Hi, we sell storage racks from our catalogue to small workshops, labs and parts stores, and customers keep asking for something that moves them. I'd like a low driverless carrier that drives under a rack, lifts it, carries it away, and can turn on the spot while the rack keeps facing the same way. Plan on 120 a year. Parts and our own work should stay under about 9,000 euros each, and you choose how and where things are made.

The racks are what they are. They stand on corner legs, with 650 mm clear between them one way and 900 mm the other, and their undersides are 325 to 340 mm above the floor. Loaded, they weigh up to 200 kg, and people load them badly: the centre of gravity can be 250 mm above the underside and 125 mm off the middle in any direction. We need 60 mm of lift, 1.2 m/s or better with a load, and 5% ramps, indoors on dry concrete. There'll be a printed code on the floor at each rack's place, and the carrier has to read it from right above.

Keep it under 1 m long, because of customers' goods lifts, and under 155 kg, which is what our delivery hoist takes. It should run six hours on a charge and charge itself at our 48 V docks. Customers have one handyman and no crane, so the battery and the electronics must come out without taking the lift apart. It'll work among people, so aim for ISO 3691-4, and tell me plainly if we fall short anywhere.

# The design

**What the racks leave for the robot**

The lowest rack leaves 325 mm, and every layer between floor and deck comes out of that. I set the lowered deck at 306 mm, 19 below the rack. Raised by 60 it stands at 366, which lifts the highest rack's feet by 26.

Over its bumpers the body is 880 x 510 mm, with 70 to spare on each side between the legs. Turning on the spot, it sweeps a circle of 954 mm. The rack's legs stand √(325² + 450²) = 555 mm from the centre, so they clear that circle's 477 mm radius.

**Drive wheels that keep their grip**

Two driven wheels in the middle steer by their difference in speed, and four twin-wheel casters carry the frame. Driven wheels fixed to the frame would lose the floor at a ramp's foot: with casters 650 apart, a 5% kink leaves 650 / 4 x 0.05 = 8.1 mm under the middle. So each wheel sits on a rocker, pivoted 140 mm behind it, which lets it move 9.8 mm either way.

A coil spring 248 mm ahead of the pivot presses with 202 N. That gives 202 x 248 / 140 = 358 N at the wheel, and the drive's weight brings it to about 450 N, wherever the load lies.

A forward stop at 1.5 m/s² needs 340 kg x 1.5 = 510 N. The rocker turns 80 / 140 of that into extra wheel load, so the friction needed is 510 / (900 + 291) = 0.43. In reverse the same lever takes load off, so I allow only 1 m/s², which needs 0.48.

**Drives that fit between the wheels**

An in-line gearmotor is too long. The servo with brake and encoder is 120 mm, and even a 70 mm gearbox makes 190. The rocker's plate is only 176 mm from the centreline, so the drive would cross it. A right-angle reducer reaches 60 mm inward, and the servo lies lengthwise.

At 3,000 rpm a 20:1 reducer gives 1.18 m/s, just short. I take 15:1 and run at 1.5 m/s. Each 400 W servo then gives 1.27 x 15 x 0.92 = 17.5 N m. The ramp, with 2% rolling resistance, asks 340 x 9.81 x 0.07 x 0.075 / 2 = 8.8 N m a wheel. The keyed axle has its own two 6005 bearings, so the reducer carries no wheel load.

**Lifting from beside the centre**

The floor code must be read from right above, so the camera takes the centre and the lift goes round it. A scissor folded to 20 degrees would need 2.3 / tan 20° = 6.3 kN. Four linked screws would cost three more screws, nuts and bearings. I use one 25 x 5 ball screw, 70 mm off centre, and guide the load separately.

The ball nut sits in a 12 mm S355 plate. Four hardened 25 mm shafts join that plate to an aluminium carriage above, and run in greased bushes 88 mm apart. The offset screw and a rack 125 mm toward the front both tilt this cage. With 2.3 kN of weight and a friction of 0.12, F = 2,307 + 0.24 / 88 x (70 F + 1,962 x 125), or about 3.7 kN.

A 200 W servo through a 5:1 gearbox and a 2:1 belt gives 0.64 x 10 x 0.82 x 2π / 0.005, about 6.6 kN, which a current limit holds to 6.5. At 20 mm/s the lift takes 3 s, with the motor at 2,400 rpm. A 15 mm S355 table holds sleeves, screw and motor, on four 30 mm posts close beside the sleeves.

**A deck that turns under a still rack**

One crossed-roller ring, 25 mm high, takes both weight and tilt; two separate bearings would need more height. The ring gear fits round the ring's outside, so it adds none.

A 1 x 0.75 m rack, off centre, has about 29 kg m² of inertia. Reaching 60 deg/s in a second asks 30 N m, and the drive gives 0.64 x 50 x 5 x 0.85 = 136.

The deck is 8 mm aluminium under a 2 mm rubber facing. In steel it would weigh 17 kg more and put the robot at 157 kg, over the limit.

**Plate and sheet at 120 a year**

At this volume a 20,000 euro press tool would add 167 euros to each robot of the first year. The frame is therefore laser-cut S235 on an 8 mm floor plate, mostly located by tabs, and welded. The posts' seats are milled after welding, since heat moves them. Covers are 1.5 mm DC01, bent and welded. Shafts, housings and hubs are turned, and the ring gear and pinion are hobbed. The few green lenses and white light carriers are printed.

The hood's top stays 25 mm below the turning adapter even on the lower stop, so that a finger isn't trapped. Bellows close the opening when the deck rises.

**Power, stops and leads**

The battery is 48 V, 25 Ah, so six hours leave 200 W on average. The 24 V side can draw 5.3 A, or 127 W, which leaves about 60 W for driving after the converter's loss. Flush contacts in the rear wall meet the dock.

Small lidars look out at both ends under the deck. Stop buttons, bumper edges and lidar fields go to a two-channel safety controller, which watches the braking. After a stop button or an edge, or if the braking falls short, it cuts the drives' torque, sets the brakes and opens the contactors. From 1.5 m/s braking takes 0.75 m forward and 1.13 m in reverse, plus the way covered in the response time.

The rockers' leads cross to the frame in free arches, and the carriage's leads roll in a loop between two brackets. The deck has no wiring, so it can turn endlessly without a slip ring.

**Building it and getting back in**

The welded frame takes the rockers, casters and posts. The lift is built on the bench and lowered on the posts; then come the carriage, turntable, electronics, battery, covers and deck. Each end cover is drawn out endwise, its one plug is pulled, and it comes away; a slot in its top leaves the lidar as it was set. The battery then slides out at the rear once its strap is off, and the electronics tray at the front once its leads are freed and the front lidar and its mast are off.

**Check against the brief**

- Rack fit: met, 306 mm high, 510 wide, legs clear of the turning circle.
- Length: met, 880 mm against 1,000. Mass: an estimated 140 kg against 155, to be confirmed on the scales.
- 200 kg and 60 mm of lift: met by calculation, 3.7 kN needed and 6.5 available. The guides must be kept greased. The 60 mm is the deck's travel, and racks rise 26 to 41; if you need 60 under their feet, the stroke must grow.
- Turning under a still rack: met by calculation, 30 N m needed at most and 136 available.
- Off-centre loads: to be tested. I estimate that every caster stays loaded in a stop with the load 200 mm off lengthwise or 150 sideways.
- Speed: met on the level, 1.5 m/s against 1.2. Ramps: taken at 0.5 m/s; torque is enough; grip to be tested, as a dusty floor may not give 0.48. If it slips, it needs stronger springs or gentler stops.
- Floor code: the camera looks straight down at the centre, from 102 mm up; reading the code is to be tested.
- Six hours: missed if it drives loaded without pause, which takes 340 x 9.81 x 0.02 x 1.5 = 100 W at the wheels against the 60 left. Unless your rounds have enough standing and empty runs, the battery must grow; to be tested on a real round. 48 V docking: the contacts are there, but their fit to your docks is to be tested.
- Service: met for the battery and the electronics on the tray, though the front lidar comes off before the tray. Access to the relays and the converter on the floor plate is to be tested. A drive wheel needs an antenna and half the middle cover off first.
- ISO 3691-4: missed. Lidars this small carry no safety rating, so the detection of people doesn't reach PL d. They also look out more than 230 mm above the floor, and can miss a person lying there. Before release, safety-rated laser scanners must replace both, low enough to find that person; they're larger, so their room beside the battery and the tray has to be worked out. The bumper edges can't stand in for them: they yield 10 mm at most, and a stop takes 0.75 m. The standard's other clauses are still to be checked.
- Cost: not costed, and where the parts are made is still to be chosen. Tool-free sheet parts and the single screw serve it, but the scanners will cost more than the small lidars, and the lift needs a second brake (see below), so the 9,000 euros must be checked with both included.

Two more weak spots. The lift's brake holds the load through one belt, so nothing else holds it if that belt breaks. Before release, a second, spring-applied brake must act on the ball screw itself, and close as soon as the screw stops following the motor; finding height for it under the carriage is still to be worked out. Neither change is in the model yet: it still has the small lidars and lacks the second brake. And a rack that touches only the deck's ends bends it by a few millimetres: with half the load on each end, 981 x 235³ / (3 x 70,000 x 20,900) = 2.9 mm beyond the adapter's edge alone, and more with the load off centre. Please tell us where your racks bear; if it's only there, the deck must be stiffened.

design.py (build123d, millimetres) builds the pieces and their assembly, and ends with product, the parts list, where each made piece names the folder of its shop programs. Its other words: bodies: what moves as one, the first standing still; joins: how the copies of a body hold; joints: a tree, each at 0 in the pose drawn; stops: copies that meet at the end of a range; couples: gears, screws, belts and cables; rolls: how it runs on the floor; springs: their two ends; cables: drawn only; order: each copy with the way it comes from, and how far; show: about six seconds of the product at work; along: threaded on before the wire is fixed; slings: cloth or cord fast to two bodies; carries: the load of its use; yearly: how many are made in a year; spec: the ratings, loads, sizes and flows of such a product; turn: leaves its place by turning; drives: what moves each axis; tools: tool points with their payload. Part 1 of 4:

FILE: design.py
"""Latent lifting and rotating AGV: 880 x 510 x 306, 200 kg payload, 60 mm lift. The control end is -x."""
import math
import re

from build123d import *


def polar(radius, angle):
    return radius * math.cos(math.radians(angle)), radius * math.sin(math.radians(angle))


def bolt_circle(d, count, first=0, centre=(0, 0)):
    return [(centre[0] + x, centre[1] + y) for x, y in (polar(d / 2, first + 360 * k / count) for k in range(count))]


def four(x, y, centre=(0, 0)):
    return [(centre[0] + i * x, centre[1] + j * y) for i, j in ((1, 1), (-1, 1), (-1, -1), (1, -1))]


def pair(x, y, centre=(0, 0)):
    return [(centre[0] + x, centre[1] + y), (centre[0] - x, centre[1] - y)]


def mirrored(points):
    """A whole outline from its half on the +y side."""
    return [*points, *((x, -y) for x, y in reversed(points))]


# ---- Standards
PITCH = {3: 0.5, 4: 0.7, 5: 0.8, 6: 1, 8: 1.25, 10: 1.5, 12: 1}  # M12 is the sensors' fine thread
TAP_DRILL = {3: 2.5, 4: 3.3, 5: 4.2, 6: 5, 8: 6.8, 10: 8.5, 12: 11}
CLEAR = {3: 3.4, 4: 4.5, 5: 5.5, 6: 6.6, 8: 9, 10: 11}
SUNK = 2.24  # ISO 10642 head, in diameters
LEAD_IN = 0.5
DOWEL, DOWEL_LENGTH, DOWEL_TIGHT = 6, 20, 5.97

# ---- Covers
LENGTH, WIDTH, CORNER, SKIN = 860, 490, 80, 1.5
END, SIDE = LENGTH / 2, WIDTH / 2
CORNER_X, CORNER_Y = END - CORNER, SIDE - CORNER
HEM, TOP, HEIGHT = 44, 231, 306
SEAM_TOP, SEAM_SIDE, SEAM_STEP, SEAM_GAP = 320, 295, 215, 1
HALVES_GAP, COVER_PLAY, COVER_HOLE = 2, 0.3, 6.6  # room for the coats and for the welded frame's scatter
DECK_T, FACING_T, ADAPTER_T, STROKE, OVERRUN, FINGER = 8, 2, 6, 60, 2, 25
DECK_Z = HEIGHT - FACING_T - DECK_T
ADAPTER_Z = DECK_Z - ADAPTER_T
HOOD_FRONT, HOOD_REAR, HOOD_SIDE, HOOD_CHAMFER, HOOD_OVERHANG = -348, 170, 185, 63, 15
HOOD_TOP = ADAPTER_Z - OVERRUN - FINGER  # ISO 13854: the adapter leaves room for a finger even on the lower stop
HOOD_GAP, BELLOWS_FOLD, BELLOWS_PLIES, BELLOWS_T, BELLOWS_LAP = 25, (5, 21), 8, 0.6, 8  # round the gear guard; eight plies of 16 open by 62 at 42 degrees
BELLOWS_CUFF, MAGNET_T = 12, 1.5
TAB_X, TAB_T, TAB_W, TAB_REACH, TAB_SCREW_Y = 300, 4, 68, (286, 338), 12  # the halves of the middle cover meet on two tabs
SLOT_POST, SLOT_POSTS = 25, four(8, 20, (350, 0))  # the rear tab stands on these
COVER_SCREWS = [(280, 74), (280, 217)]  # x, z on the middle cover
END_SIDE_SCREW, END_SCREW = (310, 74), (130, 74)  # x, z and y, z on the end covers
SKIRT_T, SKIRT_BOTTOM, SKIRT_TOP, SKIRT_SHOULDER, SKIRT_TIP, SKIRT_BLEND = 2, 33, 110, 195, 290, 70
SKIRT_SCREWS = [(176, 71), (176, 100)]
WHEEL_HATCH = (158, 100)  # half length and top of the opening behind the skirt
HOIST, HOIST_HOLE = (205, 82), 26  # four M10 threads behind the skirts take swivel eyes, to hoist or tow the robot
BUMPER_END, BUMPER_PROUD, BUMPER_HIGH, BUMPER_ROUND = 254, 10, 16, 6
BUMPER_Z = HEM + BUMPER_HIGH / 2
RAIL_T, RAIL_BACK, RAIL_FACE = 3, 9, 11  # dovetail carrier of the safety edge
RAIL_SIDE_SCREW, RAIL_END_SCREW, EDGE_LEAD_Y, EDGE_LEAD_HOLE = 305, 70, 158, 5
LIGHT_Z, LIGHT_HIGH, LIGHT_PROUD = 117, 22, 1
LENS_FLANGE, LENS_HIGH, LENS_EAR, LENS_STUD, STUD_LENGTH = 3, 30, 32, 26, 8
CARRIER_R, CARRIER_T, CARRIER_END, CARRIER_HOLE, LED_W, LED_T = 68, 2, 12, 4, 10, 2.5  # the LEDs look outward, 5 behind the lens
BUTTON_Z, BUTTON_YS, BUTTON_D, PANEL_PLAY = 208, (80, 40, -40, -80), 19, 0.5
LABEL_L, LABEL_W, LABEL_T, LABEL_Y, LABEL_Z = 84, 16, 0.8, 60, 183
PORT_Z, PORT_D = 206, 14
CUP_Y, CUP_Z, CUP_D, CUP_DEEP, CUP_WALL, STOP_D = 132, 182, 54, 22, 2, 22
EARTH_Y, EARTH_Z = -110, 251
LIDAR_X, LIDAR_BASE, LIDAR_BASE_HIGH, LIDAR_HEAD, LIDAR_HIGH, LIDAR_WINDOW = 392, 50, 27, 42, 70, 54
LIDAR_Z = TOP - SKIN - TAB_T - SLOT_POST
LIDAR_SCREWS = four(20, 20)
ANTENNA_Y, ANTENNA_Z, ANTENNA_LENGTH, ANTENNA_NOTCH = 207, 265, 134, (24, 220, 19)  # the notch lets the cover slide past the antenna's base
# The charging pads lie flush with the rear wall, so that the safety edge meets an obstacle first
CHARGE_Z, CHARGE_PADS, CHARGE_SCREWS, CHARGE_T, CHARGE_WINDOW, SOCKET_Y = 162, 45, 86, 6, (148, 46), -70
ISOLATOR_Y, ISOLATOR_Z, ISOLATOR_BODY, ISOLATOR_L = -137, 165, 40, 42
COVER_SOCKET_X, COVER_SOCKET_Y, COVER_SOCKET, COVER_PLUG_L, COVER_SOCKET_STUDS = 358, 196, (44, 40, 22), 20, pair(0, 26)

# ---- Frame
FLOOR_Z, FLOOR_T, FLOOR_GAP = 38, 8, 1
FLOOR = FLOOR_Z + FLOOR_T
WEB_T, RIB_Y, FRAME_TOP = 6, 104, 98
RIB_TABS, TAB_L, TAB_DEEP, TAB_PLAY = (-200, 220), 30, 7, 0.5
WEB_X, WEB_Y = END - SKIN - WEB_T, SIDE - SKIN - COVER_PLAY - WEB_T  # inner faces of the end and side plates
END_PLATE_HALF, LUG_TOP, SILL = 150, 92, 47
SIDE_TAB = (180, 250)  # from x, to x: it sits in a notch of the floor plate's edge, which sets the frame's width
SIDE_PLATE = [(162, FLOOR), (SIDE_TAB[0], FLOOR), (SIDE_TAB[0], FLOOR_Z), (SIDE_TAB[1], FLOOR_Z), (SIDE_TAB[1], FLOOR), (298, FLOOR),
              (298, 58), (322, 58), (322, LUG_TOP), (292, LUG_TOP), (292, 224), (268, 224), (256, 112), (162, 112)]
BAY_HALF, BAY_Y = 80, 113
FLOOR_WINDOW = (-48, 176, 42)  # from x, to x, half width: under the camera, ball nut and lift motor
BELLY_X, BELLY_LAP, BELLY_EYE = (FLOOR_WINDOW[0] + FLOOR_WINDOW[1]) / 2, 14, 72
BELLY_L, BELLY_W = FLOOR_WINDOW[1] - FLOOR_WINDOW[0] + 2 * BELLY_LAP, 2 * (FLOOR_WINDOW[2] + BELLY_LAP)
BELLY_SCREWS = [(BELLY_X + x, side * (BELLY_W - BELLY_LAP) / 2) for x in (-BELLY_L / 2 + 10, 0, BELLY_L / 2 - 30) for side in (1, -1)]
CASTER_X, FRONT_CASTER_Y, REAR_CASTER_Y = 325, 158, 166  # the rear ones swivel beside the battery, and their treads peep out under the bumper
CASTERS = [(CASTER_X, REAR_CASTER_Y), (-CASTER_X, FRONT_CASTER_Y), (-CASTER_X, -FRONT_CASTER_Y), (CASTER_X, -REAR_CASTER_Y)]
CASTER_WELL, CASTER_HIGH, CASTER_WHEEL, CASTER_TRAIL, CASTER_PLATE = 110, 90, 60, 20, 5
CASTER_TREAD, CASTER_TRACK = 15, 24  # twin wheels roll round the swivel, where one would scrub
CASTER_SCREWS = four(30, 30)
BRIDGE_T, BRIDGE_R, BRIDGE_HALF, BRIDGE_W, BRIDGE_OFF = 8, 10, 68, 102, 3  # off the caster's axis: inward at the front, to meet the rib; outward at the rear, to pass the arch
BRIDGE_TRAY_SCREWS, UNIT_FEET = [(x, 3.5) for x in (-42, 0, 42)], pair(24, 0)
BATTERY_X, BATTERY_L, BATTERY_W, BATTERY_H = 295, 224, 200, 143
CROSS_RIB_X = BATTERY_X - BATTERY_L / 2
CRADLE_T, CRADLE_LIP, CRADLE_PLAY = 2, 28, 1
BATTERY_Z = FLOOR + CRADLE_T
MAST_T, MAST_BOTTOM, MAST_FOOT = 4, 58, 126
MAST_Z = (MAST_BOTTOM + LUG_TOP) / 2
MAST_SCREWS, BATTERY_STOP_Y = four(118, 8, (0, MAST_Z)), 28
ARCH_T, ARCH_X, ARCH_BOTTOM, ARCH_TOE, ARCH_WING = 3, (334, 398), 60, 414, 46
ARCH_SCREWS = [(372, 70), (405, 86)]  # a driver reaches one through the caster's bridge, and one behind it
ARCH_Y = RIB_Y + WEB_T + ARCH_T
FUSE_X, FUSE_Z = 366, 124
STRAP_PAD, STRAP_PAD_W, STRAP_PAD_X = 9, 30, 381  # the foam is squeezed by 28%

# ---- Wheel modules
# The frame stands on four casters, and a spring presses each drive wheel on the floor with 450 N, wherever the load lies.
# The load's centre may lie 300 above the deck and 200 off centre. At 200 to the rear the front casters keep 370 N in a reverse stop; at 200 to the front
# the rear ones keep 95 N in a forward stop. Sideways, 200 holds for lifting and turning on the spot, and 150 for travel: then the far casters keep
# 170 N in a stop and 80 N in a bend at 0.5 m/s2.
WHEEL_D, WHEEL_W, TYRE_T, WHEEL_Y = 150, 40, 12, 208
AXLE_Z = WHEEL_D / 2
BRACKET_Y, BRACKET_T, BRACKET_LOBE, MOTOR_TILT, BRACKET_BORE = 176, 10, 46, 15, 56
DRIVE_CIRCLE = 75
DRIVE_SCREWS, ROCKER_DRIVE_SCREWS = bolt_circle(DRIVE_CIRCLE, 4, 45), bolt_circle(DRIVE_CIRCLE, 4, 45 - MOTOR_TILT, (0, AXLE_Z))
BEVEL_D, BEVEL_W, BEVEL_FLANGE, BEVEL_INPUT, WHEEL_RATIO = 88, 60, 75, -31, 15
# along the axle, from the bracket's inner face
HUB_BEARING = (25, 32, 47, 12)  # 6005: bore, over the inner ring, outside, width
HUB_BEARINGS, HOUSING_FLANGE = (4, 20), 8
HUB_FROM, HUB_TO, RIM_FROM = HUB_BEARINGS[1] + HUB_BEARING[3], 58, WHEEL_Y - WHEEL_W / 2 - BRACKET_Y
RIM_TO, RIM_R = RIM_FROM + WHEEL_W, WHEEL_D / 2 - TYRE_T
HUB_HOLES, HUB_HOLE_D = bolt_circle(78, 6), 20
STUB_D, STUB_END = 20, -54
DRIVE_KEY, WHEEL_KEY = (6, 6, 40, 3.5, -28), (8, 7, 18, 4, 46.5)  # DIN 6885: width, height, length, depth in the shaft, middle
PIVOT, SWING = (140, 80), 4  # the wheel moves 10 up and down between the casters; the foot of a 5% ramp asks 8.1
PIN_D, PIN_PLAY, BOSS_D, BOSS_PILOT, BOSS_PLAY = 25, 0.05, 42, 38, 0.5
PIVOT_BUSH = (25.08, 28.06, 21.5, 35, 1.5)  # bore, outside, length, flange and its thickness, as pressed into a 28 H7 seat
LUG_Y, LUG_T, LUG_R, KEEPER_ARM, KEEPER_T, RIB_EYE = 222, 10, 20, 28, 4, 20
BOSS_Y = RIB_Y + WEB_T + BOSS_PLAY + PIVOT_BUSH[4]
BOSS_L = LUG_Y - BOSS_PLAY - PIVOT_BUSH[4] - BOSS_Y
PIN_L = LUG_Y + LUG_T - RIB_Y + 1
KEEPER_SCREW = (PIVOT[0] - KEEPER_ARM, PIVOT[1])
BUFFER_D, BUFFER_HIGH, BUFFER_XS = 25, 10, (-98, 228)
BUFFER_YS = (BRACKET_Y + BUFFER_D / 2, BRACKET_Y + BRACKET_T / 2)  # the front ones lie wholly under the springs' seats, clear of the servos
BUFFERS = [(x, side * y) for side in (-1, 1) for x, y in zip(BUFFER_XS, BUFFER_YS)]
ROCKER_STOPS = [FLOOR + BUFFER_HIGH + (abs(x - PIVOT[0]) + BUFFER_D / 2) * math.tan(math.radians(SWING)) for x in BUFFER_XS]
ROCKER_NOSE, ROCKER_KEEL, ROCKER_TAIL = (-114, 98), 54, (244, 90)
ROCKER_CLAMPS = pair(45, 0, PIVOT)  # it is screwed down here for milling
# The spring gives 3.5 N/mm and 202 N as fitted: 358 N at the wheel, to which the drive's weight adds 90, and 11 N more or less for each mm of its travel.
SPRING_X, SPRING_Y, SPRING_D, SPRING_WIRE, SPRING_COILS, SPRING_FREE, SPRING_FITTED = -108, 212, 40, 3.5, 9, 138, 80
SPRING_PLACES = [(SPRING_X, side * SPRING_Y) for side in (-1, 1)]
SPRING_SEAT, SPRING_SEAT_T, SPRING_POCKET, SPRING_POCKET_DEEP, SPRING_SEAT_HOLE = 48, 8, SPRING_D + 1, 2, 18
SPRING_Z = ROCKER_STOPS[0] + SPRING_SEAT_T - SPRING_POCKET_DEEP
CAP_D, CAP_T, CAP_SPIGOT = 42, 4, 6
ROD_D, ROD_L, ROD_NUT, ROD_LOCK_NUT = 10, 180, (16, 8.4), (16, 5)  # with the wheel hanging, the nut starts on the rod before the spring presses
MUDGUARD_R, MUDGUARD_W, MUDGUARD_BOTTOM, MUDGUARD_SCREWS, MUDGUARD_THREAD = 80, 58, 65, (-18, 18), 10
MUDGUARD_FLAT = MUDGUARD_R * math.tan(math.radians(22.5))
MUDGUARD = [(side * x, AXLE_Z + z) for side in (1, -1) for x, z in ((MUDGUARD_R, MUDGUARD_FLAT), (MUDGUARD_FLAT, MUDGUARD_R))[::side]]
WASHER_D, WASHER_T, SMALL_WASHER_D, SMALL_WASHER_T = 36, 4, 21, 2

# ---- Servos of 60 mm frame and their planetary boxes
SERVO, SERVO_SPIGOT, SERVO_SHAFT, SERVO_FLANGE, BRAKE_L, ENCODER_L = 60, 50, 14, 8, 30, 22
SERVO_SCREWS, STACK_400, STACK_200 = bolt_circle(70, 4, 45), 68, 48
BOX_SPIGOT, BOX_SHOULDER, BOX_SHAFT_END, BOX_SCREWS = 40, 5, 35, bolt_circle(52, 4, 45)
LIFT_BOX, LIFT_RATIO, TURN_BOX, TURN_RATIO = 70, 5, 86, 50
# The turn box has a flange output of size 64. Its bearings take 125 N m of tilt; the pinion's 1800 N at peak torque give 55.
FLANGE_BOX_PILOT, FLANGE_BOX_FACE, FLANGE_BOX_RECESS, FLANGE_BOX_EAR = 64, 19.5, 20, 4
FLANGE_BOX_SCREWS, PINION_SCREWS = bolt_circle(79, 8, 22.5), bolt_circle(31.5, 8)[1:]

# ---- Lift
LEAD = 5
TABLE_Z, TABLE_T = 195, 15
TABLE_TOP = TABLE_Z + TABLE_T
TABLE = mirrored([(111, 35), (176, 35), (176, 62), (156, 104), (16, 104), (16, 224), (-16, 224), (-16, 104), (-156, 104), (-156, 68), (-141, 58), (-141, 43), (-100, 43)])
# The posts stand close beside the sleeves, so that 200 kg tilts these by less than their play.
POSTS, POST_D, POST_PILOT, POST_SEAT, SPOT_DEEP = four(135, 83), 30, 16, 32, 0.5
GUIDES, GUIDE_D, GUIDE_SOCKET = four(85, 72), 25, 4
# The screw stands 70 off centre, so its whole force, friction included, tilts the cage against bushes 88 apart. With the load e toward the front,
# F = (2307 + k (1962 e + 5400)) / (1 - 70 k), k = 2 friction / 88. The bushes run greased, at a friction of 0.12 at most: 200 kg asks 2870 N
# when central and 4190 N at 200 forward, with 5.2 MPa on them. Run dry, at 0.2, it would ask 6040 N, which the drive still gives.
GUIDE_BUSH = (25.08, 28.06, 15)  # bore, outside and length, as pressed into a 28 H7 seat
NIPPLE, NIPPLE_Z = 6, 13  # it fills the chamber between a sleeve's two bushes with grease
SLEEVE_D, SLEEVE_SEAT, SLEEVE_BELOW, SLEEVE_ABOVE, SLEEVE_FLANGE, SLEEVE_SCREWS = 36, 28, 70, 33, (60, 8), bolt_circle(49, 4, 45)
LIFT_BUFFER_D, LIFT_BUFFER_BORE, BUFFER_T = 38, GUIDE_D + 0.4, 6
NUT_PLATE_T, NUT_PLATE_L, NUT_PLATE_W, CAMERA_WINDOW = 12, 210, 184, (62, 78)
NUT_PLATE_Z = TABLE_TOP - SLEEVE_BELOW - STROKE - OVERRUN - BUFFER_T - NUT_PLATE_T
NUT_PLATE_CLAMPS = four(25, 66)  # it is screwed down here for milling
PADS, PAD_D = four(50, 72), 20
PAD_T = NUT_PLATE_Z - OVERRUN - FLOOR
SCREW_X, SCREW_D, SCREW_BOTTOM, NUT_D, NUT_FLANGE, NUT_L = 70, 25, 42, 40, 10, 51  # SFU2505
NUT_SCREWS = [polar(25.5, a) for a in (45, 90, 135, 225, 270, 315)]
THRUST_BEARING, THRUST_RECESS, THRUST_FLOOR, THRUST_D, THRUST_MOUTH = (20, 30, 47, 14), 6, 6, 76, 40  # 7204
THRUST_Z = TABLE_Z + THRUST_RECESS - 2 * THRUST_BEARING[3]
THRUST_HIGH = TABLE_Z - THRUST_Z + THRUST_FLOOR
THRUST_SCREWS = bolt_circle(62, 6, 30)
LOCK_NUT_T, NUT_SPACER_L = 9, TABLE_T - THRUST_RECESS  # the lock nut stands above the table, where spanner and key reach it
PULLEY_Z, PULLEY_HIGH, PULLEY_SEAT, BELT_PITCH, BELT_W, BELT_BACK, SCREW_TEETH, MOTOR_TEETH = 220, 20, 16, 5, 15, 1.7, 40, 20
PULLEY_KEY = (5, 5, 16, 3, PULLEY_Z + PULLEY_HIGH / 2)
LIFT_MOTOR_X = SCREW_X + 73.3  # centres for the belt HTD 300-5M
MOTOR_PLATE_T, MOTOR_PLATE, MOTOR_PLATE_SCREWS, TENSION = 6, (62, 112), four(18, 45), 4
BELT_GUARD_T, BELT_GUARD_X, BELT_GUARD_HALF, BELT_GUARD_HIGH, BELT_GUARD_FOOT = 1, (-114, 21), 38.5, 26.5, (18, 55)
BELT_GUARD_SCREWS = pair(0, 48)
CAMERA_Z, CAMERA, CAMERA_SCREWS = 102, 50, four(14, 14)
HANGER_T, HANGER_W, HANGER_HALF, HANGER_FOOT, HANGER_SCREWS = 2, 44, 33, 56, pair(0, 46)
LIMIT_X, LIMIT_Y, LIMIT_T, LIMIT_W, LIMIT_FOOT, LIMIT_SCREWS, LIMIT_SLOT = -116, 55, 4, 24, -139, [(-131, 50), (-131, 60)], 4
LIMIT_ZS = [NUT_PLATE_Z - OVERRUN / 2, NUT_PLATE_Z + NUT_PLATE_T + STROKE + OVERRUN / 2]  # they switch halfway between the stroke's ends and the stops
SENSOR_D, SENSOR_L, SENSOR_GAP = 12, 45, 2
LOOMS, LOOM_W, LOOM_H, LOOM_EAR = four(45, 126), 44, 26, 30

# ---- Carriage and turning deck
DECK_SCREWS = [(x, y) for y in (-128, 128) for x in (-130, 0, 130)]
ADAPTER_D, ADAPTER_BORE = 390, 165  # round, so that no corner sweeps over guard or hood
RING_BORE, RING_RACE, RING_D, RING_T = 90, 148, 210, 25  # RU148G: plain holes in both rings, counterbored from opposite sides
RING_Z = ADAPTER_Z - RING_T
RING_INNER_SCREWS, RING_OUTER_SCREWS, RING_COUNTERBORE = bolt_circle(112, 12, 15), bolt_circle(187, 12, 15), 8.6
SEAT_D, SEAT_T, SEAT_SPIGOT, SEAT_PILOT, SEAT_BORE = 132, 4, 5, 80, 70
CARRIAGE_T = 15
CARRIAGE_Z = RING_Z - SEAT_T - CARRIAGE_T
CARRIAGE_NOSE = -202
CARRIAGE = mirrored([(118, 62), (100, 92), (-105, 92), (-176, 42), (CARRIAGE_NOSE, 18)])
GUIDE_Z = NUT_PLATE_Z + NUT_PLATE_T - GUIDE_SOCKET
GUIDE_L = CARRIAGE_Z + GUIDE_SOCKET - GUIDE_Z
MODULE, GEAR_TEETH, PINION_TEETH, GEAR_W, PINION_W, BACKLASH = 2, 130, 26, 20, 17.5, 0.1
GEAR_R, PINION_R = MODULE * (GEAR_TEETH + 2) / 2, MODULE * (PINION_TEETH + 2) / 2
PINION_X = -MODULE * (GEAR_TEETH + PINION_TEETH) / 2
PINION_Z, PINION_SPIGOT, PINION_BORE = CARRIAGE_Z + FLANGE_BOX_FACE, 3, 10
MOTOR_PULLEY_L = BOX_SHAFT_END - BOX_SHOULDER + 0.5
GUARD_R, GUARD_NOSE, GUARD_SEAM, GUARD_SCREWS = 140, 52, 0.2, mirrored([(111, 60), (-134, 50)])
GUARD_Z = CARRIAGE_Z + CARRIAGE_T
GUARD_HIGH, GUARD_LID_X = ADAPTER_Z - 3.5 - GUARD_Z - SKIN, -90
# The carriage's leads hang in a loop between two brackets, in which they roll at 8 diameters' radius or more.
LEAD_T, LEAD_HANGER_SCREWS, LEAD_HANGER_THREAD, LEAD_POST_SCREWS, LEAD_TIES = 2, (-7, 7), 8, [(-218, -42), (-218, -54)], (155, 167)
LEAD_POSTS = [(0, 0), (0, 143)]  # the second one takes the right wheel's loops
TRAY_POST_SCREWS = [(x + dx, y + dy) for dx, dy in LEAD_POSTS for x, y in LEAD_POST_SCREWS]
LOOP_X, LOOP_Z, LOOP_RADII, LOOP_TIED = CARRIAGE_NOSE + 3.5, 112, {"motor": 59, "encoder": 50, "brake": 44, "home": 40}, (32, 65)
GEAR_CIRCLE, GEAR_LAND, GEAR_RELIEF = 232, 246, 1  # outside its land the gear stands clear of the deck screws' tips
GEAR_SCREWS, GEAR_DOWELS, HOME = bolt_circle(GEAR_CIRCLE, 6), bolt_circle(GEAR_CIRCLE, 2, 30), polar(GEAR_CIRCLE / 2, 163)

# ---- Electrical tray
TRAY_T, TRAY_X = 6, -298
TRAY = mirrored([(-205, 212), (-378, 212), (-392, 198)])
TRAY_TOP = FRAME_TOP + TRAY_T
EAR_T = 2.5
DRIVER, DRIVERS = (140, 40, 60), [(TRAY_X, -126), (TRAY_X, -78)]
COMPUTER, COMPUTER_AT = (140, 100, 46), (TRAY_X, 4)
SAFETY, SAFETY_AT = (110, 44, 60), (-285, 182)
CONTACTORS, CONTACTOR_H = [(-350, -182), (-286, -182)], 52
TERMINAL, TERMINAL_AT = (28, 36, 26), (-230, -182)
CONVERTER, CONVERTER_AT = (110, 70, 32), (-290, -50)
SPEAKER_AT, SPEAKER_D = (-290, 50), 57
RESISTOR, RESISTOR_AT = (100, 50, 12), (-190, -142)  # flat, so that the left servo swings clear above it
PRECHARGE, PRECHARGE_AT = (60, 36, 30), (-170, -212)
BRAKE_RELAY, BRAKE_RELAY_AT = (100, 40, 30), (-188, 212)
CHARGE_CONTACTOR_AT = (215, 140)
BOARD_L, BOARD_W, BOARD_T, BOARD_CORNER, BOARD_AT, BOARD_LIFT = 150, 86, 1.6, 3, (-295, 106), 8
BOARD_SCREWS = four(BOARD_L / 2 - 5, BOARD_W / 2 - 5)
BOARD_Z = TRAY_TOP + BOARD_LIFT
BOARD_PLUGS = {"supply": (64, -14), "safety": (64, 14), "charger": (50, 35), "lights": (14, 35), "buttons": (-36, 35), "computer": (-40, -35), "switches": (4, -35), "battery": (44, -35)}
TRAY_SCREWS = [(x + dx, y - math.copysign(dy, y)) for x, y in CASTERS[1:3] for dx, dy in BRIDGE_TRAY_SCREWS[:2]]


def ears(size, centre=(0, 0)):
    """The two fixing holes of a boxed unit."""
    return pair(size[0] / 2 + 5, 0, centre)


TRAY_UNIT_SCREWS = [*(p for c in DRIVERS for p in ears(DRIVER, c)), *ears(COMPUTER, COMPUTER_AT), *ears(SAFETY, SAFETY_AT), *ears(TERMINAL, TERMINAL_AT)]
TRAY_CONTACTOR_SCREWS = [(x + dx, y) for x, y in CONTACTORS for dx, _ in UNIT_FEET]
TRAY_BOARD_POSTS = [(BOARD_AT[0] + x, BOARD_AT[1] + y) for x, y in BOARD_SCREWS]
FLOOR_UNIT_SCREWS = [*ears(CONVERTER, CONVERTER_AT), *ears((SPEAKER_D,), SPEAKER_AT), *ears(RESISTOR, RESISTOR_AT), *ears(PRECHARGE, PRECHARGE_AT),
                     *ears(BRAKE_RELAY, BRAKE_RELAY_AT), *pair(*UNIT_FEET[0], CHARGE_CONTACTOR_AT)]
FUSE_SCREWS = pair(*UNIT_FEET[0], (FUSE_X, FUSE_Z))
TABLE_M4 = [(x, y - math.copysign(LOOM_EAR, y)) for x, y in LOOMS]
TABLE_M5 = [*((x + dx, y + dy) for x, y in GUIDES for dx, dy in SLEEVE_SCREWS), *HANGER_SCREWS, *LIMIT_SCREWS]
TABLE_M6 = [*((SCREW_X + x, y) for x, y in THRUST_SCREWS), *((LIFT_MOTOR_X + x, y) for x, y in MOTOR_PLATE_SCREWS)]
END_PLATE_M5 = [(side * END_SCREW[0], END_SCREW[1]) for side in (1, -1)]
SIDE_PLATE_M5 = [*COVER_SCREWS, END_SIDE_SCREW, *SKIRT_SCREWS]


# ---- Turned outlines: (radius, z), rising in z
def steps(*rows, start=LEAD_IN, end=LEAD_IN):
    """The outside of a shaft from rows (diameter, from, to), with a chamfer at each end."""
    points = [(d / 2, z) for d, z0, z1 in rows for z in (z0, z1)]
    (r0, z0), (r1, z1) = points[0], points[-1]
    return [(r0 - start, z0), (r0, z0 + start), *points[1:-1], (r1, z1 - end), (r1 - end, z1)]


def bores(*rows, start=LEAD_IN, end=LEAD_IN):
    """The inside of a ring from rows (diameter, from, to), with a lead-in at each mouth."""
    points = [(d / 2, z) for d, z0, z1 in rows for z in (z0, z1)]
    (r0, z0), (r1, z1) = points[0], points[-1]
    return [(r0 + start, z0), (r0, z0 + start), *points[1:-1], (r1, z1 - end), (r1 + end, z1)]


SLIP = 0.02  # taken off the shaft
POST_FOOT = FLOOR - SPOT_DEEP
POST_OUT = steps((POST_PILOT - SLIP, FLOOR_Z + 0.5, POST_FOOT), (POST_D, POST_FOOT, TABLE_Z), (POST_PILOT - SLIP, TABLE_Z, TABLE_TOP - 0.5))
BOSS_SEAT = round(PIVOT_BUSH[1])
BOSS_OUT, BOSS_IN = steps((BOSS_D, 0, BRACKET_Y - BOSS_Y), (BOSS_PILOT - 0.05, BRACKET_Y - BOSS_Y, BOSS_L)), bores((BOSS_SEAT, 0, BOSS_L), start=1, end=1)
PIN_OUT = steps((PIN_D - PIN_PLAY, 0, PIN_L), start=1)
NUT_SPACER_OUT, NUT_SPACER_IN = steps((28, 0, NUT_SPACER_L), start=0.3, end=0.3), bores((THRUST_BEARING[0] + 0.1, 0, NUT_SPACER_L), start=0.3, end=0.3)
HOUSING_OUT = steps((BRACKET_BORE - SLIP, HUB_BEARINGS[0], BRACKET_T), (90, BRACKET_T, BRACKET_T + HOUSING_FLANGE), (60, BRACKET_T + HOUSING_FLANGE, HUB_FROM))
HUB_SEAT = HUB_BEARING[2]  # H7: the outer rings stand still and are pushed in against the shoulder between them; only the inner rings are pressed
HOUSING_IN = bores((HUB_SEAT, HUB_BEARINGS[0], HUB_BEARINGS[0] + HUB_BEARING[3]), (42, HUB_BEARINGS[0] + HUB_BEARING[3], HUB_BEARINGS[1]), (HUB_SEAT, HUB_BEARINGS[1], HUB_FROM))
AXLE_OUT = steps((STUB_D - SLIP, STUB_END, 0.5), (31, 0.5, HUB_BEARINGS[0]), (HUB_BEARING[0] + 0.01, HUB_BEARINGS[0], HUB_FROM), (HUB_BEARING[0] - SLIP, HUB_FROM + 1, HUB_TO - 0.5))
SPACER_L = HUB_BEARINGS[1] - HUB_BEARINGS[0] - HUB_BEARING[3]
SPACER_OUT, SPACER_IN = steps((31, 0, SPACER_L), start=0.3, end=0.3), bores((HUB_BEARING[0] + 0.1, 0, SPACER_L), start=0.3, end=0.3)
CAP_OUT = steps((SPRING_D - 2 * SPRING_WIRE - 1, -CAP_SPIGOT, 0), (CAP_D, 0, CAP_T), start=1)
CAP_IN = [((ROD_D + 0.5) / 2, z) for z in (-CAP_SPIGOT, CAP_T)]
HUB_OUT = steps((2 * RIM_R, RIM_FROM, RIM_TO), (46, RIM_TO, HUB_TO))
HUB_WEB = HUB_FROM + SPACER_L
HUB_DISH = [(RIM_R - 6, RIM_FROM), (RIM_R - 8, HUB_WEB)]
HUB_IN = bores((HUB_BEARING[0], HUB_WEB, HUB_TO))
THRUST_OUT, THRUST_IN = steps((THRUST_D, 0, THRUST_HIGH)), bores((THRUST_MOUTH, 0, THRUST_FLOOR), (THRUST_BEARING[2], THRUST_FLOOR, THRUST_HIGH))
GUIDE_OUT = steps((GUIDE_D, 0, GUIDE_L))
SLEEVE_OUT = steps((SLEEVE_D - SLIP, -SLEEVE_BELOW, 0), (SLEEVE_FLANGE[0], 0, SLEEVE_FLANGE[1]), (SLEEVE_D, SLEEVE_FLANGE[1], SLEEVE_ABOVE))
GUIDE_BUSH_ZS = (-SLEEVE_BELOW, SLEEVE_ABOVE - GUIDE_BUSH[2])
SLEEVE_IN = bores((SLEEVE_SEAT, GUIDE_BUSH_ZS[0], GUIDE_BUSH_ZS[0] + GUIDE_BUSH[2]), (GUIDE_D + 1, GUIDE_BUSH_ZS[0] + GUIDE_BUSH[2], GUIDE_BUSH_ZS[1]), (SLEEVE_SEAT, GUIDE_BUSH_ZS[1], SLEEVE_ABOVE))
SEAT_OUT = steps((SEAT_PILOT - SLIP, -SEAT_SPIGOT, 0), (SEAT_D, 0, SEAT_T), (RING_BORE - SLIP, SEAT_T, SEAT_T + SEAT_SPIGOT))
SEAT_IN = bores((SEAT_BORE, -SEAT_SPIGOT, SEAT_T + SEAT_SPIGOT))
GEAR_OUT = [(GEAR_R, 0), (GEAR_R, GEAR_W - GEAR_RELIEF), (GEAR_LAND / 2, GEAR_W - GEAR_RELIEF), (GEAR_LAND / 2, GEAR_W)]
GEAR_IN = bores((RING_D + SLIP, 0, GEAR_W), start=1)
PINION_OUT = steps((FLANGE_BOX_RECESS - SLIP, -PINION_SPIGOT, 0), (2 * PINION_R, 0, PINION_W))[:-2] + [(PINION_R, PINION_W)]
CUP_OUT = steps((CUP_D + 2 * CUP_WALL, 0, CUP_DEEP + CUP_WALL), end=0.2)
CUP_IN = bores((STOP_D + 0.4, 0, CUP_WALL), (CUP_D, CUP_WALL, CUP_DEEP + CUP_WALL), start=0.2, end=0.2)
THREAD_DEEP = 20  # in the ends of posts, guides, pins and axles


# ---- Features that many pieces have
UP = (Align.CENTER, Align.CENTER, Align.MIN)


def at(x, y, z, way=(0, 0, 1), x_dir=None):
    """A place whose z axis points along way."""
    return Location(Plane((x, y, z), x_dir=x_dir or ((0, 1, 0) if way[0] else (1, 0, 0)), z_dir=way))


def rod(d, z0, z1, places=((0, 0),), mode=Mode.ADD):
    with Locations(*((x, y, z0) for x, y in places)):
        Cylinder(d / 2, z1 - z0, align=UP, mode=mode)


def holes(d, z0, z1, places=((0, 0),)):
    rod(d, z0, z1, places, Mode.SUBTRACT)


def block(x0, x1, y0, y1, z0, z1, mode=Mode.ADD):
    with Locations(((x0 + x1) / 2, (y0 + y1) / 2, min(z0, z1))):
        Box(abs(x1 - x0), abs(y1 - y0), abs(z1 - z0), align=UP, mode=mode)


def slab(length, width, radius, z0, z1, mode=Mode.ADD):
    with BuildSketch(Plane.XY.offset(z0)) as sketch:
        RectangleRounded(length, width, radius)
    extrude(sketch.sketch, z1 - z0, mode=mode)


def hexagon(across, z0, z1, mode=Mode.ADD):
    with BuildSketch(Plane.XY.offset(z0)) as sketch:
        RegularPolygon(across / 2, 6, major_radius=False)
    extrude(sketch.sketch, z1 - z0, mode=mode)


def outline(points, radius=0):
    """A polygon; radius is one for all corners, or one for each."""
    radii = radius if isinstance(radius, list) else [radius] * len(points)
    with BuildSketch(mode=Mode.PRIVATE) as sketch:
        turning = sum(a[0] * b[1] - a[1] * b[0] for a, b in zip(points, [*points[1:], points[0]]))
        Polygon(*(points if turning > 0 else points[::-1]), align=None)
        for (x, y), r in zip(points, radii):
            if r:
                fillet(sketch.vertices().sort_by_distance((x, y, 0))[0], r)
    return sketch.sketch


def tangent_angle(big, small, span):
    return math.degrees(math.acos((big - small) / span))


def round_both(big, small, span):
    """The outline round a circle at the origin and a smaller one at x = span."""
    touch, way = tangent_angle(big, small, span), math.copysign(1, span)
    (x0, y0), (x1, y1) = polar(big, touch), polar(small, touch)
    with BuildSketch(mode=Mode.PRIVATE) as sketch:
        with BuildLine():
            ThreePointArc((x0, y0), (-way * big, 0), (x0, -y0))
            Line((x0, -y0), (span + x1, -y1))
            ThreePointArc((span + x1, -y1), (span + way * small, 0), (span + x1, y1))
            Line((span + x1, y1), (x0, y0))
        make_face()
    return sketch.sketch


def turned(outside, inside=None, mode=Mode.ADD):
    inside = inside or [(0, outside[0][1]), (0, outside[-1][1])]
    revolve(Plane.XZ * outline([*outside, *inside[::-1]]), Axis.Z, mode=mode)


def folded(line, t, radius):
    """The section of a bent strip. line is one face of it, and the metal lies on its left."""
    ways = [(Vector(*b) - Vector(*a)).normalized() for a, b in zip(line, line[1:])]
    other, radii = [], []
    for point, before, after in zip(line, [ways[0], *ways], [*ways, ways[-1]]):
        shift = (before + after) * (t / (1 + before.dot(after)))
        other.append((point[0] - shift.Y, point[1] + shift.X))
        turn = before.cross(after).Z
        radii.append((0, 0) if abs(turn) < 1e-6 else (radius + t, radius) if turn > 0 else (radius, radius + t))
    return outline([*line, *other[::-1]], [r for r, _ in radii] + [r for _, r in radii[::-1]])


def cones(d, bore, places):
    """90 degree mouths from d down to bore; each place's z axis points out of the metal."""
    with Locations(*places):
        Cone(bore / 2, d / 2, (d - bore) / 2, align=(Align.CENTER, Align.CENTER, Align.MAX), mode=Mode.SUBTRACT)


def countersunk(size, t, places, side=1):
    holes(CLEAR[size], 0, t, places)
    cones(SUNK * size, CLEAR[size], [at(x, y, t * (side > 0), (0, 0, side)) for x, y in places])


def seats(d, z0, z1, places, side=1):
    """Bores with a lead-in on the upper (1) or lower (-1) side."""
    holes(d, z0, z1, places)
    cones(d + 2 * LEAD_IN, d, [at(x, y, z1 if side > 0 else z0, (0, 0, side)) for x, y in places])


def blind(d, deep, places):
    """Drilled holes that end in the drill's point."""
    with BuildPart(mode=Mode.PRIVATE) as drill:
        turned([(0, -deep - 0.3 * d), (d / 2, -deep), (d / 2, 0)], [(0, 0)])
    with Locations(*places):
        add(drill.part, mode=Mode.SUBTRACT)


def tapped(size, deep, places):
    blind(TAP_DRILL[size], deep + 3 * PITCH[size], places)
    with Locations(*places):
        Cylinder(size / 2, deep, align=(Align.CENTER, Align.CENTER, Align.MAX), mode=Mode.SUBTRACT)


def through(d, places, deep=SKIN):
    """Holes through a wall; each place lies on its outer face."""
    with Locations(*places):
        Cylinder(d / 2, 2 * deep + 0.2, mode=Mode.SUBTRACT)


def key_slot(width, length, x0, x1, z, mode):
    """A round-ended key, or its seat, on the +x side of a shaft."""
    with BuildSketch(Plane.YZ.offset(x0)) as sketch:
        with Locations((0, z)):
            SlotOverall(length, width, rotation=90)
    extrude(sketch.sketch, x1 - x0, mode=mode)


KEYWAY = {14: (5, 9.3), 16: (5, 10.3), 20: (6, 12.8), 25: (8, 15.8)}  # DIN 6885 hubs: width, reach from the axis


def keyway(bore, z0, z1):
    block(0, KEYWAY[bore][1], -KEYWAY[bore][0] / 2, KEYWAY[bore][0] / 2, z0, z1, Mode.SUBTRACT)


def involute(teeth):
    """Outline of a 20 degree spur gear with a tooth on +x."""
    pitch_r, pressure = MODULE * teeth / 2, math.radians(20)
    base, root, tip = pitch_r * math.cos(pressure), pitch_r - 1.25 * MODULE, pitch_r + MODULE

    def half(r):
        roll = math.acos(min(base / r, 1))
        return math.degrees((math.pi * MODULE - 2 * BACKLASH) / (4 * pitch_r) + math.tan(pressure) - pressure - math.tan(roll) + roll)

    start, blend = root + 0.35 * MODULE, math.degrees(0.35 * MODULE / root)
    flank = [(root, half(start) + blend), (root + 0.1 * MODULE, half(start) + 0.33 * blend), (start, half(start)), (pitch_r, half(pitch_r)), (tip, half(tip))]
    arcs, step = [], 360 / teeth
    for k in range(teeth):
        rising, falling = ([polar(r, k * step + side * a) for r, a in flank[::-side]] for side in (-1, 1))
        arcs += [rising[:3], rising[2:], [rising[-1], polar(tip, k * step), falling[0]], falling[:3], falling[2:],
                 [falling[-1], polar(root, (k + 0.5) * step), polar(root, (k + 1) * step - flank[0][1])]]
    return Face(Wire([Edge.make_three_point_arc(*arc) for arc in arcs]))


# ---- Frame: one weldment, MIG fillet welds
def make_floor_plate():
    """The posts' seats are cut after welding, and masked from the coat on both sides."""
    inset = SKIN + FLOOR_GAP
    x0, x1, half = FLOOR_WINDOW
    with BuildPart() as part:
        with BuildSketch():
            RectangleRounded(LENGTH - 2 * inset, WIDTH - 2 * inset, CORNER - inset)
            with Locations(*pair(0, SIDE)):
                RectangleRounded(2 * BAY_HALF, 2 * (SIDE - BAY_Y), 10, mode=Mode.SUBTRACT)
            with Locations(((x0 + x1) / 2, 0)):
                RectangleRounded(x1 - x0, 2 * half, 8, mode=Mode.SUBTRACT)
            with Locations(*((x, side * (RIB_Y + WEB_T / 2)) for x in RIB_TABS for side in (1, -1))):
                Rectangle(TAB_L + TAB_PLAY, WEB_T + TAB_PLAY, mode=Mode.SUBTRACT)
            with Locations((CROSS_RIB_X - WEB_T, 0)):
                Rectangle(2 * WEB_T, TAB_L + TAB_PLAY, mode=Mode.SUBTRACT)
            with Locations(*pair(0, LUG_Y + LUG_T / 2, (PIVOT[0] - KEEPER_ARM / 2, 0))):
                Rectangle(TAB_L + TAB_PLAY, LUG_T + TAB_PLAY, mode=Mode.SUBTRACT)
            with Locations(*pair(WEB_X + WEB_T, 0)):
                Rectangle(2 * WEB_T, 2 * END_PLATE_HALF + TAB_PLAY, mode=Mode.SUBTRACT)
            with Locations(*four(sum(SIDE_TAB) / 2, WEB_Y + WEB_T)):
                Rectangle(SIDE_TAB[1] - SIDE_TAB[0] + TAB_PLAY, 2 * WEB_T, mode=Mode.SUBTRACT)
            with Locations(SPEAKER_AT), GridLocations(0, 17, 1, 3):
                SlotOverall(32, 8, mode=Mode.SUBTRACT)
        extrude(amount=FLOOR_T)
        holes(CASTER_WELL, 0, FLOOR_T, CASTERS)
        holes(POST_SEAT, FLOOR_T - SPOT_DEEP, FLOOR_T, POSTS)
        holes(POST_PILOT, 0, FLOOR_T, POSTS)
        holes(6, 0, FLOOR_T, BUFFERS)
        holes(ROD_D, 0, FLOOR_T, SPRING_PLACES)
        holes(4, 0, FLOOR_T, FLOOR_UNIT_SCREWS + BELLY_SCREWS)
    return part.part


def make_belly_cover():
    """Keeps the floor's dirt off the ball screw; the camera looks through its eye."""
    with BuildPart() as part:
        with BuildSketch():
            with Locations((BELLY_X, 0)):
                RectangleRounded(BELLY_L, BELLY_W, 8)
            RectangleRounded(BELLY_EYE, BELLY_EYE, 12, mode=Mode.SUBTRACT)
        extrude(amount=SKIN)
        holes(CLEAR[4], 0, SKIN, BELLY_SCREWS)
    return part.part


def make_rib():
    """From a front caster's bridge to the rear end plate. Its eye takes the inner end of a rocker's pin."""
    front = BRIDGE_HALF - CASTER_X
    with BuildPart() as part:
        with BuildSketch():
            with Locations((front, FLOOR)):
                Rectangle(WEB_X - front, FRAME_TOP - FLOOR, align=(Align.MIN, Align.MIN))
            with Locations(PIVOT):
                Circle(RIB_EYE)
            with Locations(*((x, FLOOR) for x in RIB_TABS)):
                Rectangle(TAB_L, TAB_DEEP, align=(Align.CENTER, Align.MAX))
            with Locations((WEB_X, MAST_BOTTOM - TAB_PLAY)):
                Rectangle(2 * (MAST_T + TAB_PLAY), FRAME_TOP, align=(Align.CENTER, Align.MIN), mode=Mode.SUBTRACT)
        extrude(amount=WEB_T)
        holes(PIN_D, 0, WEB_T, [PIVOT])
        holes(5, 0, WEB_T, ARCH_SCREWS)
    return part.part


def make_cross_rib():
    """Ties the ribs together behind the pivots; the battery stops against it."""
    with BuildPart() as part:
        with BuildSketch():
            with Locations((0, FLOOR)):
                Rectangle(2 * RIB_Y, FRAME_TOP - FLOOR, align=(Align.CENTER, Align.MIN))
                Rectangle(TAB_L, TAB_DEEP, align=(Align.CENTER, Align.MAX))
        extrude(amount=WEB_T)
    return part.part


def make_pivot_lug():
    """Takes the outer end of a rocker's pin."""
    x0, x1, top = KEEPER_SCREW[0] - LUG_R + 8, PIVOT[0] + LUG_R, PIVOT[1] + LUG_R + 2
    with BuildPart() as part:
        with BuildSketch():
            add(outline([(x0, FLOOR), (x1, FLOOR), (x1, top), (x0, top)], [0, 0, LUG_R, LUG_R]))
            with Locations((PIVOT[0] - KEEPER_ARM / 2, FLOOR)):
                Rectangle(TAB_L, TAB_DEEP, align=(Align.CENTER, Align.MAX))
        extrude(amount=LUG_T)
        holes(PIN_D, 0, LUG_T, [PIVOT])
        holes(6, 0, LUG_T, [KEEPER_SCREW])
    return part.part


def make_end_plate():
    """Cut down between the ribs, where the battery slides out."""
    half = [(END_PLATE_HALF, FLOOR_Z), (END_PLATE_HALF, LUG_TOP), (RIB_Y, LUG_TOP), (RIB_Y, SILL)]
    radii = [0, 6, 2, 2]
    with BuildPart() as part:
        extrude(outline([*half, *((-y, z) for y, z in half[::-1])], radii + radii[::-1]), WEB_T)
        holes(5, 0, WEB_T, END_PLATE_M5)
        countersunk(4, WEB_T, MAST_SCREWS)
    return part.part


def make_side_plate():
    with BuildPart() as part:
        extrude(outline(SIDE_PLATE, [*[0] * 6, *[3] * 2, *[5] * 6]), WEB_T)
        holes(10, 0, WEB_T, [HOIST])
        holes(5, 0, WEB_T, SIDE_PLATE_M5)
    return part.part


def make_caster_bridge():
    high = FRAME_TOP - FLOOR
    with BuildPart() as part:
        section = folded([(BRIDGE_HALF, 0), (BRIDGE_HALF, high), (-BRIDGE_HALF, high), (-BRIDGE_HALF, 0)], BRIDGE_T, BRIDGE_R)
        extrude(Plane.XZ.offset(-BRIDGE_OFF) * section, BRIDGE_W / 2, both=True)
        holes(6, high - BRIDGE_T, high, CASTER_SCREWS)
        holes(5, high - BRIDGE_T, high, BRIDGE_TRAY_SCREWS)
    return part.part

def make_battery_cradle():
    """A chute."""
    half = BATTERY_W / 2 + CRADLE_PLAY + CRADLE_T
    with BuildPart() as part:
        chute = folded([(-half, CRADLE_LIP), (-half, 0), (half, 0), (half, CRADLE_LIP)], CRADLE_T, CRADLE_T)
        extrude(Plane.YZ * chute, BATTERY_L / 2 - 3 * CRADLE_T, both=True)
    return part.part


def make_battery_strap():
    """Its two rubber pads press the battery against the cross rib."""
    with BuildPart() as part:
        extrude(outline(four(MAST_FOOT, MAST_Z - MAST_BOTTOM, (0, MAST_Z)), 4), MAST_T)
        holes(4, 0, MAST_T, MAST_SCREWS)
    return part.part


def make_strap_pad():
    """Under the arch; it holds the battery down."""
    with BuildPart() as part:
        slab(STRAP_PAD_W, BATTERY_W - 20, 5, 0, STRAP_PAD)
    return part.part


def make_lidar_mast():
    """Its foot bars the gap in the end plate."""
    with BuildPart() as part:
        section = folded([(WEB_X, MAST_BOTTOM), (WEB_X, LIDAR_Z), (LIDAR_X - LIDAR_BASE / 2 - 2, LIDAR_Z)], MAST_T, MAST_T)
        extrude(Plane.XZ * section, LIDAR_BASE / 2 + 1, both=True)
        extrude(Plane.YZ.offset(WEB_X) * outline(four(MAST_FOOT, MAST_Z - MAST_BOTTOM, (0, MAST_Z)), 4), -MAST_T)
        through(4, [at(WEB_X, y, z, (1, 0, 0)) for y, z in MAST_SCREWS], MAST_T)
        holes(3, LIDAR_Z - MAST_T, LIDAR_Z, [(LIDAR_X + x, y) for x, y in LIDAR_SCREWS])
    return part.part


def make_lidar_arch():
    """Carries the rear lidar, the isolator and the main fuse. The battery slides out under it."""
    x0, x1 = ARCH_X
    wing = [(x1 + 2 * ARCH_T, ISOLATOR_Y - ARCH_WING / 2), (x1 + 2 * ARCH_T, ARCH_T - ARCH_Y), (x0, ARCH_T - ARCH_Y)]
    toe = [(x1, ARCH_BOTTOM), (ARCH_TOE, ARCH_BOTTOM), (ARCH_TOE, FRAME_TOP), (x1, FRAME_TOP)]
    with BuildPart() as part:
        extrude(Plane.YZ.offset(x0) * folded([(ARCH_Y, ARCH_BOTTOM), (ARCH_Y, LIDAR_Z), (-ARCH_Y, LIDAR_Z), (-ARCH_Y, ARCH_BOTTOM)], ARCH_T, ARCH_T), x1 - x0, dir=(1, 0, 0))
        extrude(Pos(0, 0, LIDAR_Z - ARCH_T) * outline(four(LIDAR_BASE / 2 + 1, LIDAR_BASE / 2 + 1, (LIDAR_X, 0)), 3), ARCH_T)
        extrude(Pos(0, 0, ISOLATOR_Z) * folded(wing, ARCH_T, ARCH_T), ARCH_WING / 2, both=True)
        for y in (ARCH_Y, ARCH_T - ARCH_Y):
            extrude(Plane.XZ.offset(-y) * outline(toe, [0, 4, 4, 0]), ARCH_T)
        through(STOP_D + 0.4, [at(x1 + 2 * ARCH_T, ISOLATOR_Y, ISOLATOR_Z, (1, 0, 0))], ARCH_T)
        through(CLEAR[5], [at(x, side * ARCH_Y, z, (0, side, 0)) for side in (1, -1) for x, z in ARCH_SCREWS], ARCH_T)
        through(4, [at(x, -ARCH_Y, z, (0, -1, 0)) for x, z in FUSE_SCREWS], ARCH_T)
        holes(3, LIDAR_Z - ARCH_T, LIDAR_Z, [(LIDAR_X + x, y) for x, y in LIDAR_SCREWS])
        holes(4, LIDAR_Z - ARCH_T, LIDAR_Z, SLOT_POSTS)
    return part.part


def make_electrical_tray():
    with BuildPart() as part:
        extrude(outline(TRAY, 6), TRAY_T)
        countersunk(5, TRAY_T, TRAY_SCREWS)
        holes(4, 0, TRAY_T, TRAY_UNIT_SCREWS + TRAY_CONTACTOR_SCREWS + TRAY_POST_SCREWS)
        holes(3, 0, TRAY_T, TRAY_BOARD_POSTS)
    return part.part


def make_io_board():
    with BuildPart() as part:
        slab(BOARD_L, BOARD_W, BOARD_CORNER, 0, BOARD_T)
        holes(3.2, 0, BOARD_T, BOARD_SCREWS)
    return part.part


# ---- Rocker: plate, boss and spring seat are one weldment, MIG fillet welds. Flat pieces are drawn in the robot's x and z
def make_wheel_bracket():
    """The rocker's plate. Its crest closes the wheel's housing on the inside, and the step under its nose locates the spring's seat."""
    (nose, nose_top), (tail, tail_top), (front_stop, rear_stop), step = ROCKER_NOSE, ROCKER_TAIL, ROCKER_STOPS, SPRING_X + SPRING_SEAT / 2
    under = [(nose, front_stop + SPRING_SEAT_T), (step, front_stop + SPRING_SEAT_T), (step, front_stop), (-BRACKET_LOBE, ROCKER_KEEL), (PIVOT[0] + BOSS_D / 2, ROCKER_KEEL),
             (BUFFER_XS[1] - BUFFER_D, rear_stop), (tail, rear_stop)]
    back = [(tail, tail_top), (PIVOT[0] + BOSS_D / 2, MUDGUARD[0][1])]
    with BuildPart() as part:
        with BuildSketch():
            add(outline([*under, *back, *MUDGUARD, (-MUDGUARD_R, nose_top), (nose, nose_top)], [*[0] * 6, 2, 8, 30, 0, 4, 4, 4, 0, 4]))
            with Locations((0, AXLE_Z)):
                Circle(BRACKET_LOBE)
        extrude(amount=BRACKET_T)
        for side in (1, -1):
            seats(BRACKET_BORE, 0, BRACKET_T, [(0, AXLE_Z)], side)
        holes(BOSS_PILOT, 0, BRACKET_T, [PIVOT])
        holes(CLEAR[6], 0, BRACKET_T, ROCKER_DRIVE_SCREWS + ROCKER_CLAMPS)
        tapped(4, MUDGUARD_THREAD, [at(x, AXLE_Z + MUDGUARD_R, BRACKET_T / 2, (0, 1, 0)) for x in MUDGUARD_SCREWS])
    return part.part


def make_pivot_boss():
    with BuildPart() as part:
        turned(BOSS_OUT, BOSS_IN)
    return part.part


def make_spring_seat():
    """Its ear lies under the rocker's nose, and meets the front buffer."""
    half, inner = SPRING_SEAT / 2, BRACKET_Y - SPRING_Y
    with BuildPart() as part:
        extrude(outline([(-half, inner), (half, inner), (half, half), (-half, half)], [2, 2, 8, 8]), SPRING_SEAT_T)
        holes(SPRING_POCKET, SPRING_SEAT_T - SPRING_POCKET_DEEP, SPRING_SEAT_T)
        holes(SPRING_SEAT_HOLE, 0, SPRING_SEAT_T)
    return part.part


def make_wheel_spring():
    return flat_ring(SPRING_D, SPRING_D - 2 * SPRING_WIRE, SPRING_FITTED)


def make_spring_cap():
    with BuildPart() as part:
        turned(CAP_OUT, CAP_IN)
    return part.part


def make_pivot_pin():
    with BuildPart() as part:
        turned(PIN_OUT)
        tapped(8, THREAD_DEEP, [at(0, 0, PIN_L)])
    return part.part


def make_pin_keeper():
    """Holds a rocker's pin in its lug, and keeps it from turning."""
    with BuildPart() as part:
        extrude(round_both(LUG_R - 4, 10, -KEEPER_ARM), KEEPER_T, dir=(0, 0, 1))
        holes(CLEAR[8], 0, KEEPER_T)
        holes(CLEAR[6], 0, KEEPER_T, [(-KEEPER_ARM, 0)])
    return part.part


def make_mudguard():
    """Keeps what the tyre throws out of the lift and the electrics. Its legs pass beside the rocker's plate."""
    line = [(MUDGUARD_R, MUDGUARD_BOTTOM), *MUDGUARD, (-MUDGUARD_R, MUDGUARD_BOTTOM)]
    with BuildPart() as part:
        extrude(folded(line[::-1], SKIN, 2 * SKIN), MUDGUARD_W)
        extrude(outline([(0, AXLE_Z), (WHEEL_D, AXLE_Z + WHEEL_D), (WHEEL_D, 0), (-WHEEL_D, 0), (-WHEEL_D, AXLE_Z + WHEEL_D)]), BRACKET_T + 1, mode=Mode.SUBTRACT)
        through(CLEAR[4], [at(x, AXLE_Z + MUDGUARD_R + SKIN, BRACKET_T / 2, (0, 1, 0)) for x in MUDGUARD_SCREWS])
    return part.part


# ---- Wheel: z runs outward along the axle
def flat_ring(d, bore, t):
    with BuildPart() as part:
        rod(d, 0, t)
        holes(bore, 0, t)
    return part.part


def make_lift_buffer():
    return flat_ring(LIFT_BUFFER_D, LIFT_BUFFER_BORE, BUFFER_T)


def make_end_washer():
    return flat_ring(WASHER_D, CLEAR[8], WASHER_T)


def make_shaft_washer():
    return flat_ring(SMALL_WASHER_D, CLEAR[5], SMALL_WASHER_T)


def make_bearing_housing():
    with BuildPart() as part:
        turned(HOUSING_OUT, HOUSING_IN)
        holes(CLEAR[6], BRACKET_T, BRACKET_T + HOUSING_FLANGE, DRIVE_SCREWS)
    return part.part


def make_axle():
    with BuildPart() as part:
        turned(AXLE_OUT)
        for (width, _, length, deep, z), d in ((DRIVE_KEY, STUB_D), (WHEEL_KEY, HUB_BEARING[0])):
            key_slot(width, length, d / 2 - deep, d, z, Mode.SUBTRACT)
        tapped(8, THREAD_DEEP, [at(0, 0, AXLE_OUT[-1][1])])
    return part.part


def make_bearing_spacer():
    with BuildPart() as part:
        turned(SPACER_OUT, SPACER_IN)
    return part.part


def make_wheel_hub():
    with BuildPart() as part:
        turned(HUB_OUT, HUB_DISH + HUB_IN)
        holes(HUB_HOLE_D, HUB_WEB, RIM_TO, HUB_HOLES)
        keyway(HUB_BEARING[0], HUB_WEB, HUB_TO)
    return part.part


def make_tyre():
    """Cast on the hub."""
    z0, z1 = RIM_FROM + LEAD_IN, RIM_TO - LEAD_IN
    with BuildPart() as part:
        revolve(Plane.XZ * outline([(RIM_R, z0), (WHEEL_D / 2, z0), (WHEEL_D / 2, z1), (RIM_R, z1)], [0, 3, 3, 0]), Axis.Z)
    return part.part


# ---- Lift
def make_post():
    with BuildPart() as part:
        turned(POST_OUT)
        tapped(8, THREAD_DEEP, [at(0, 0, POST_OUT[0][1], (0, 0, -1)), at(0, 0, POST_OUT[-1][1])])
    return part.part


def make_lift_table():
    """Its two arms carry the antennas."""
    with BuildPart() as part:
        extrude(outline(TABLE, 6), TABLE_T)
        holes(24, 0, TABLE_T)  # for the camera's plug
        seats(POST_PILOT, 0, TABLE_T, POSTS, -1)
        holes(SLEEVE_D, 0, TABLE_T, GUIDES)
        holes(THRUST_MOUTH, 0, TABLE_T, [(SCREW_X, 0)])
        seats(THRUST_BEARING[2], 0, THRUST_RECESS, [(SCREW_X, 0)], -1)
        cones(SLEEVE_D + 2 * LEAD_IN, SLEEVE_D, [at(x, y, TABLE_T) for x, y in GUIDES])
        for size, places in ((4, TABLE_M4), (5, TABLE_M5), (6, TABLE_M6), (10, pair(0, ANTENNA_Y))):
            holes(size, 0, TABLE_T, places)
    return part.part


def make_nut_spacer():
    with BuildPart() as part:
        turned(NUT_SPACER_OUT, NUT_SPACER_IN)
    return part.part


def make_thrust_housing():
    with BuildPart() as part:
        turned(THRUST_OUT, THRUST_IN)
        holes(CLEAR[6], 0, THRUST_HIGH, THRUST_SCREWS)
    return part.part


def make_motor_plate():
    """Its slots tension the belt."""
    with BuildPart() as part:
        with BuildSketch():
            RectangleRounded(*MOTOR_PLATE, 5)
            with Locations(*MOTOR_PLATE_SCREWS):
                SlotCenterToCenter(TENSION, CLEAR[6], mode=Mode.SUBTRACT)
        extrude(amount=MOTOR_PLATE_T)
        seats(BOX_SPIGOT, 0, MOTOR_PLATE_T, [(0, 0)], -1)
        countersunk(5, MOTOR_PLATE_T, BOX_SCREWS)
        holes(4, 0, MOTOR_PLATE_T, BELT_GUARD_SCREWS)
    return part.part
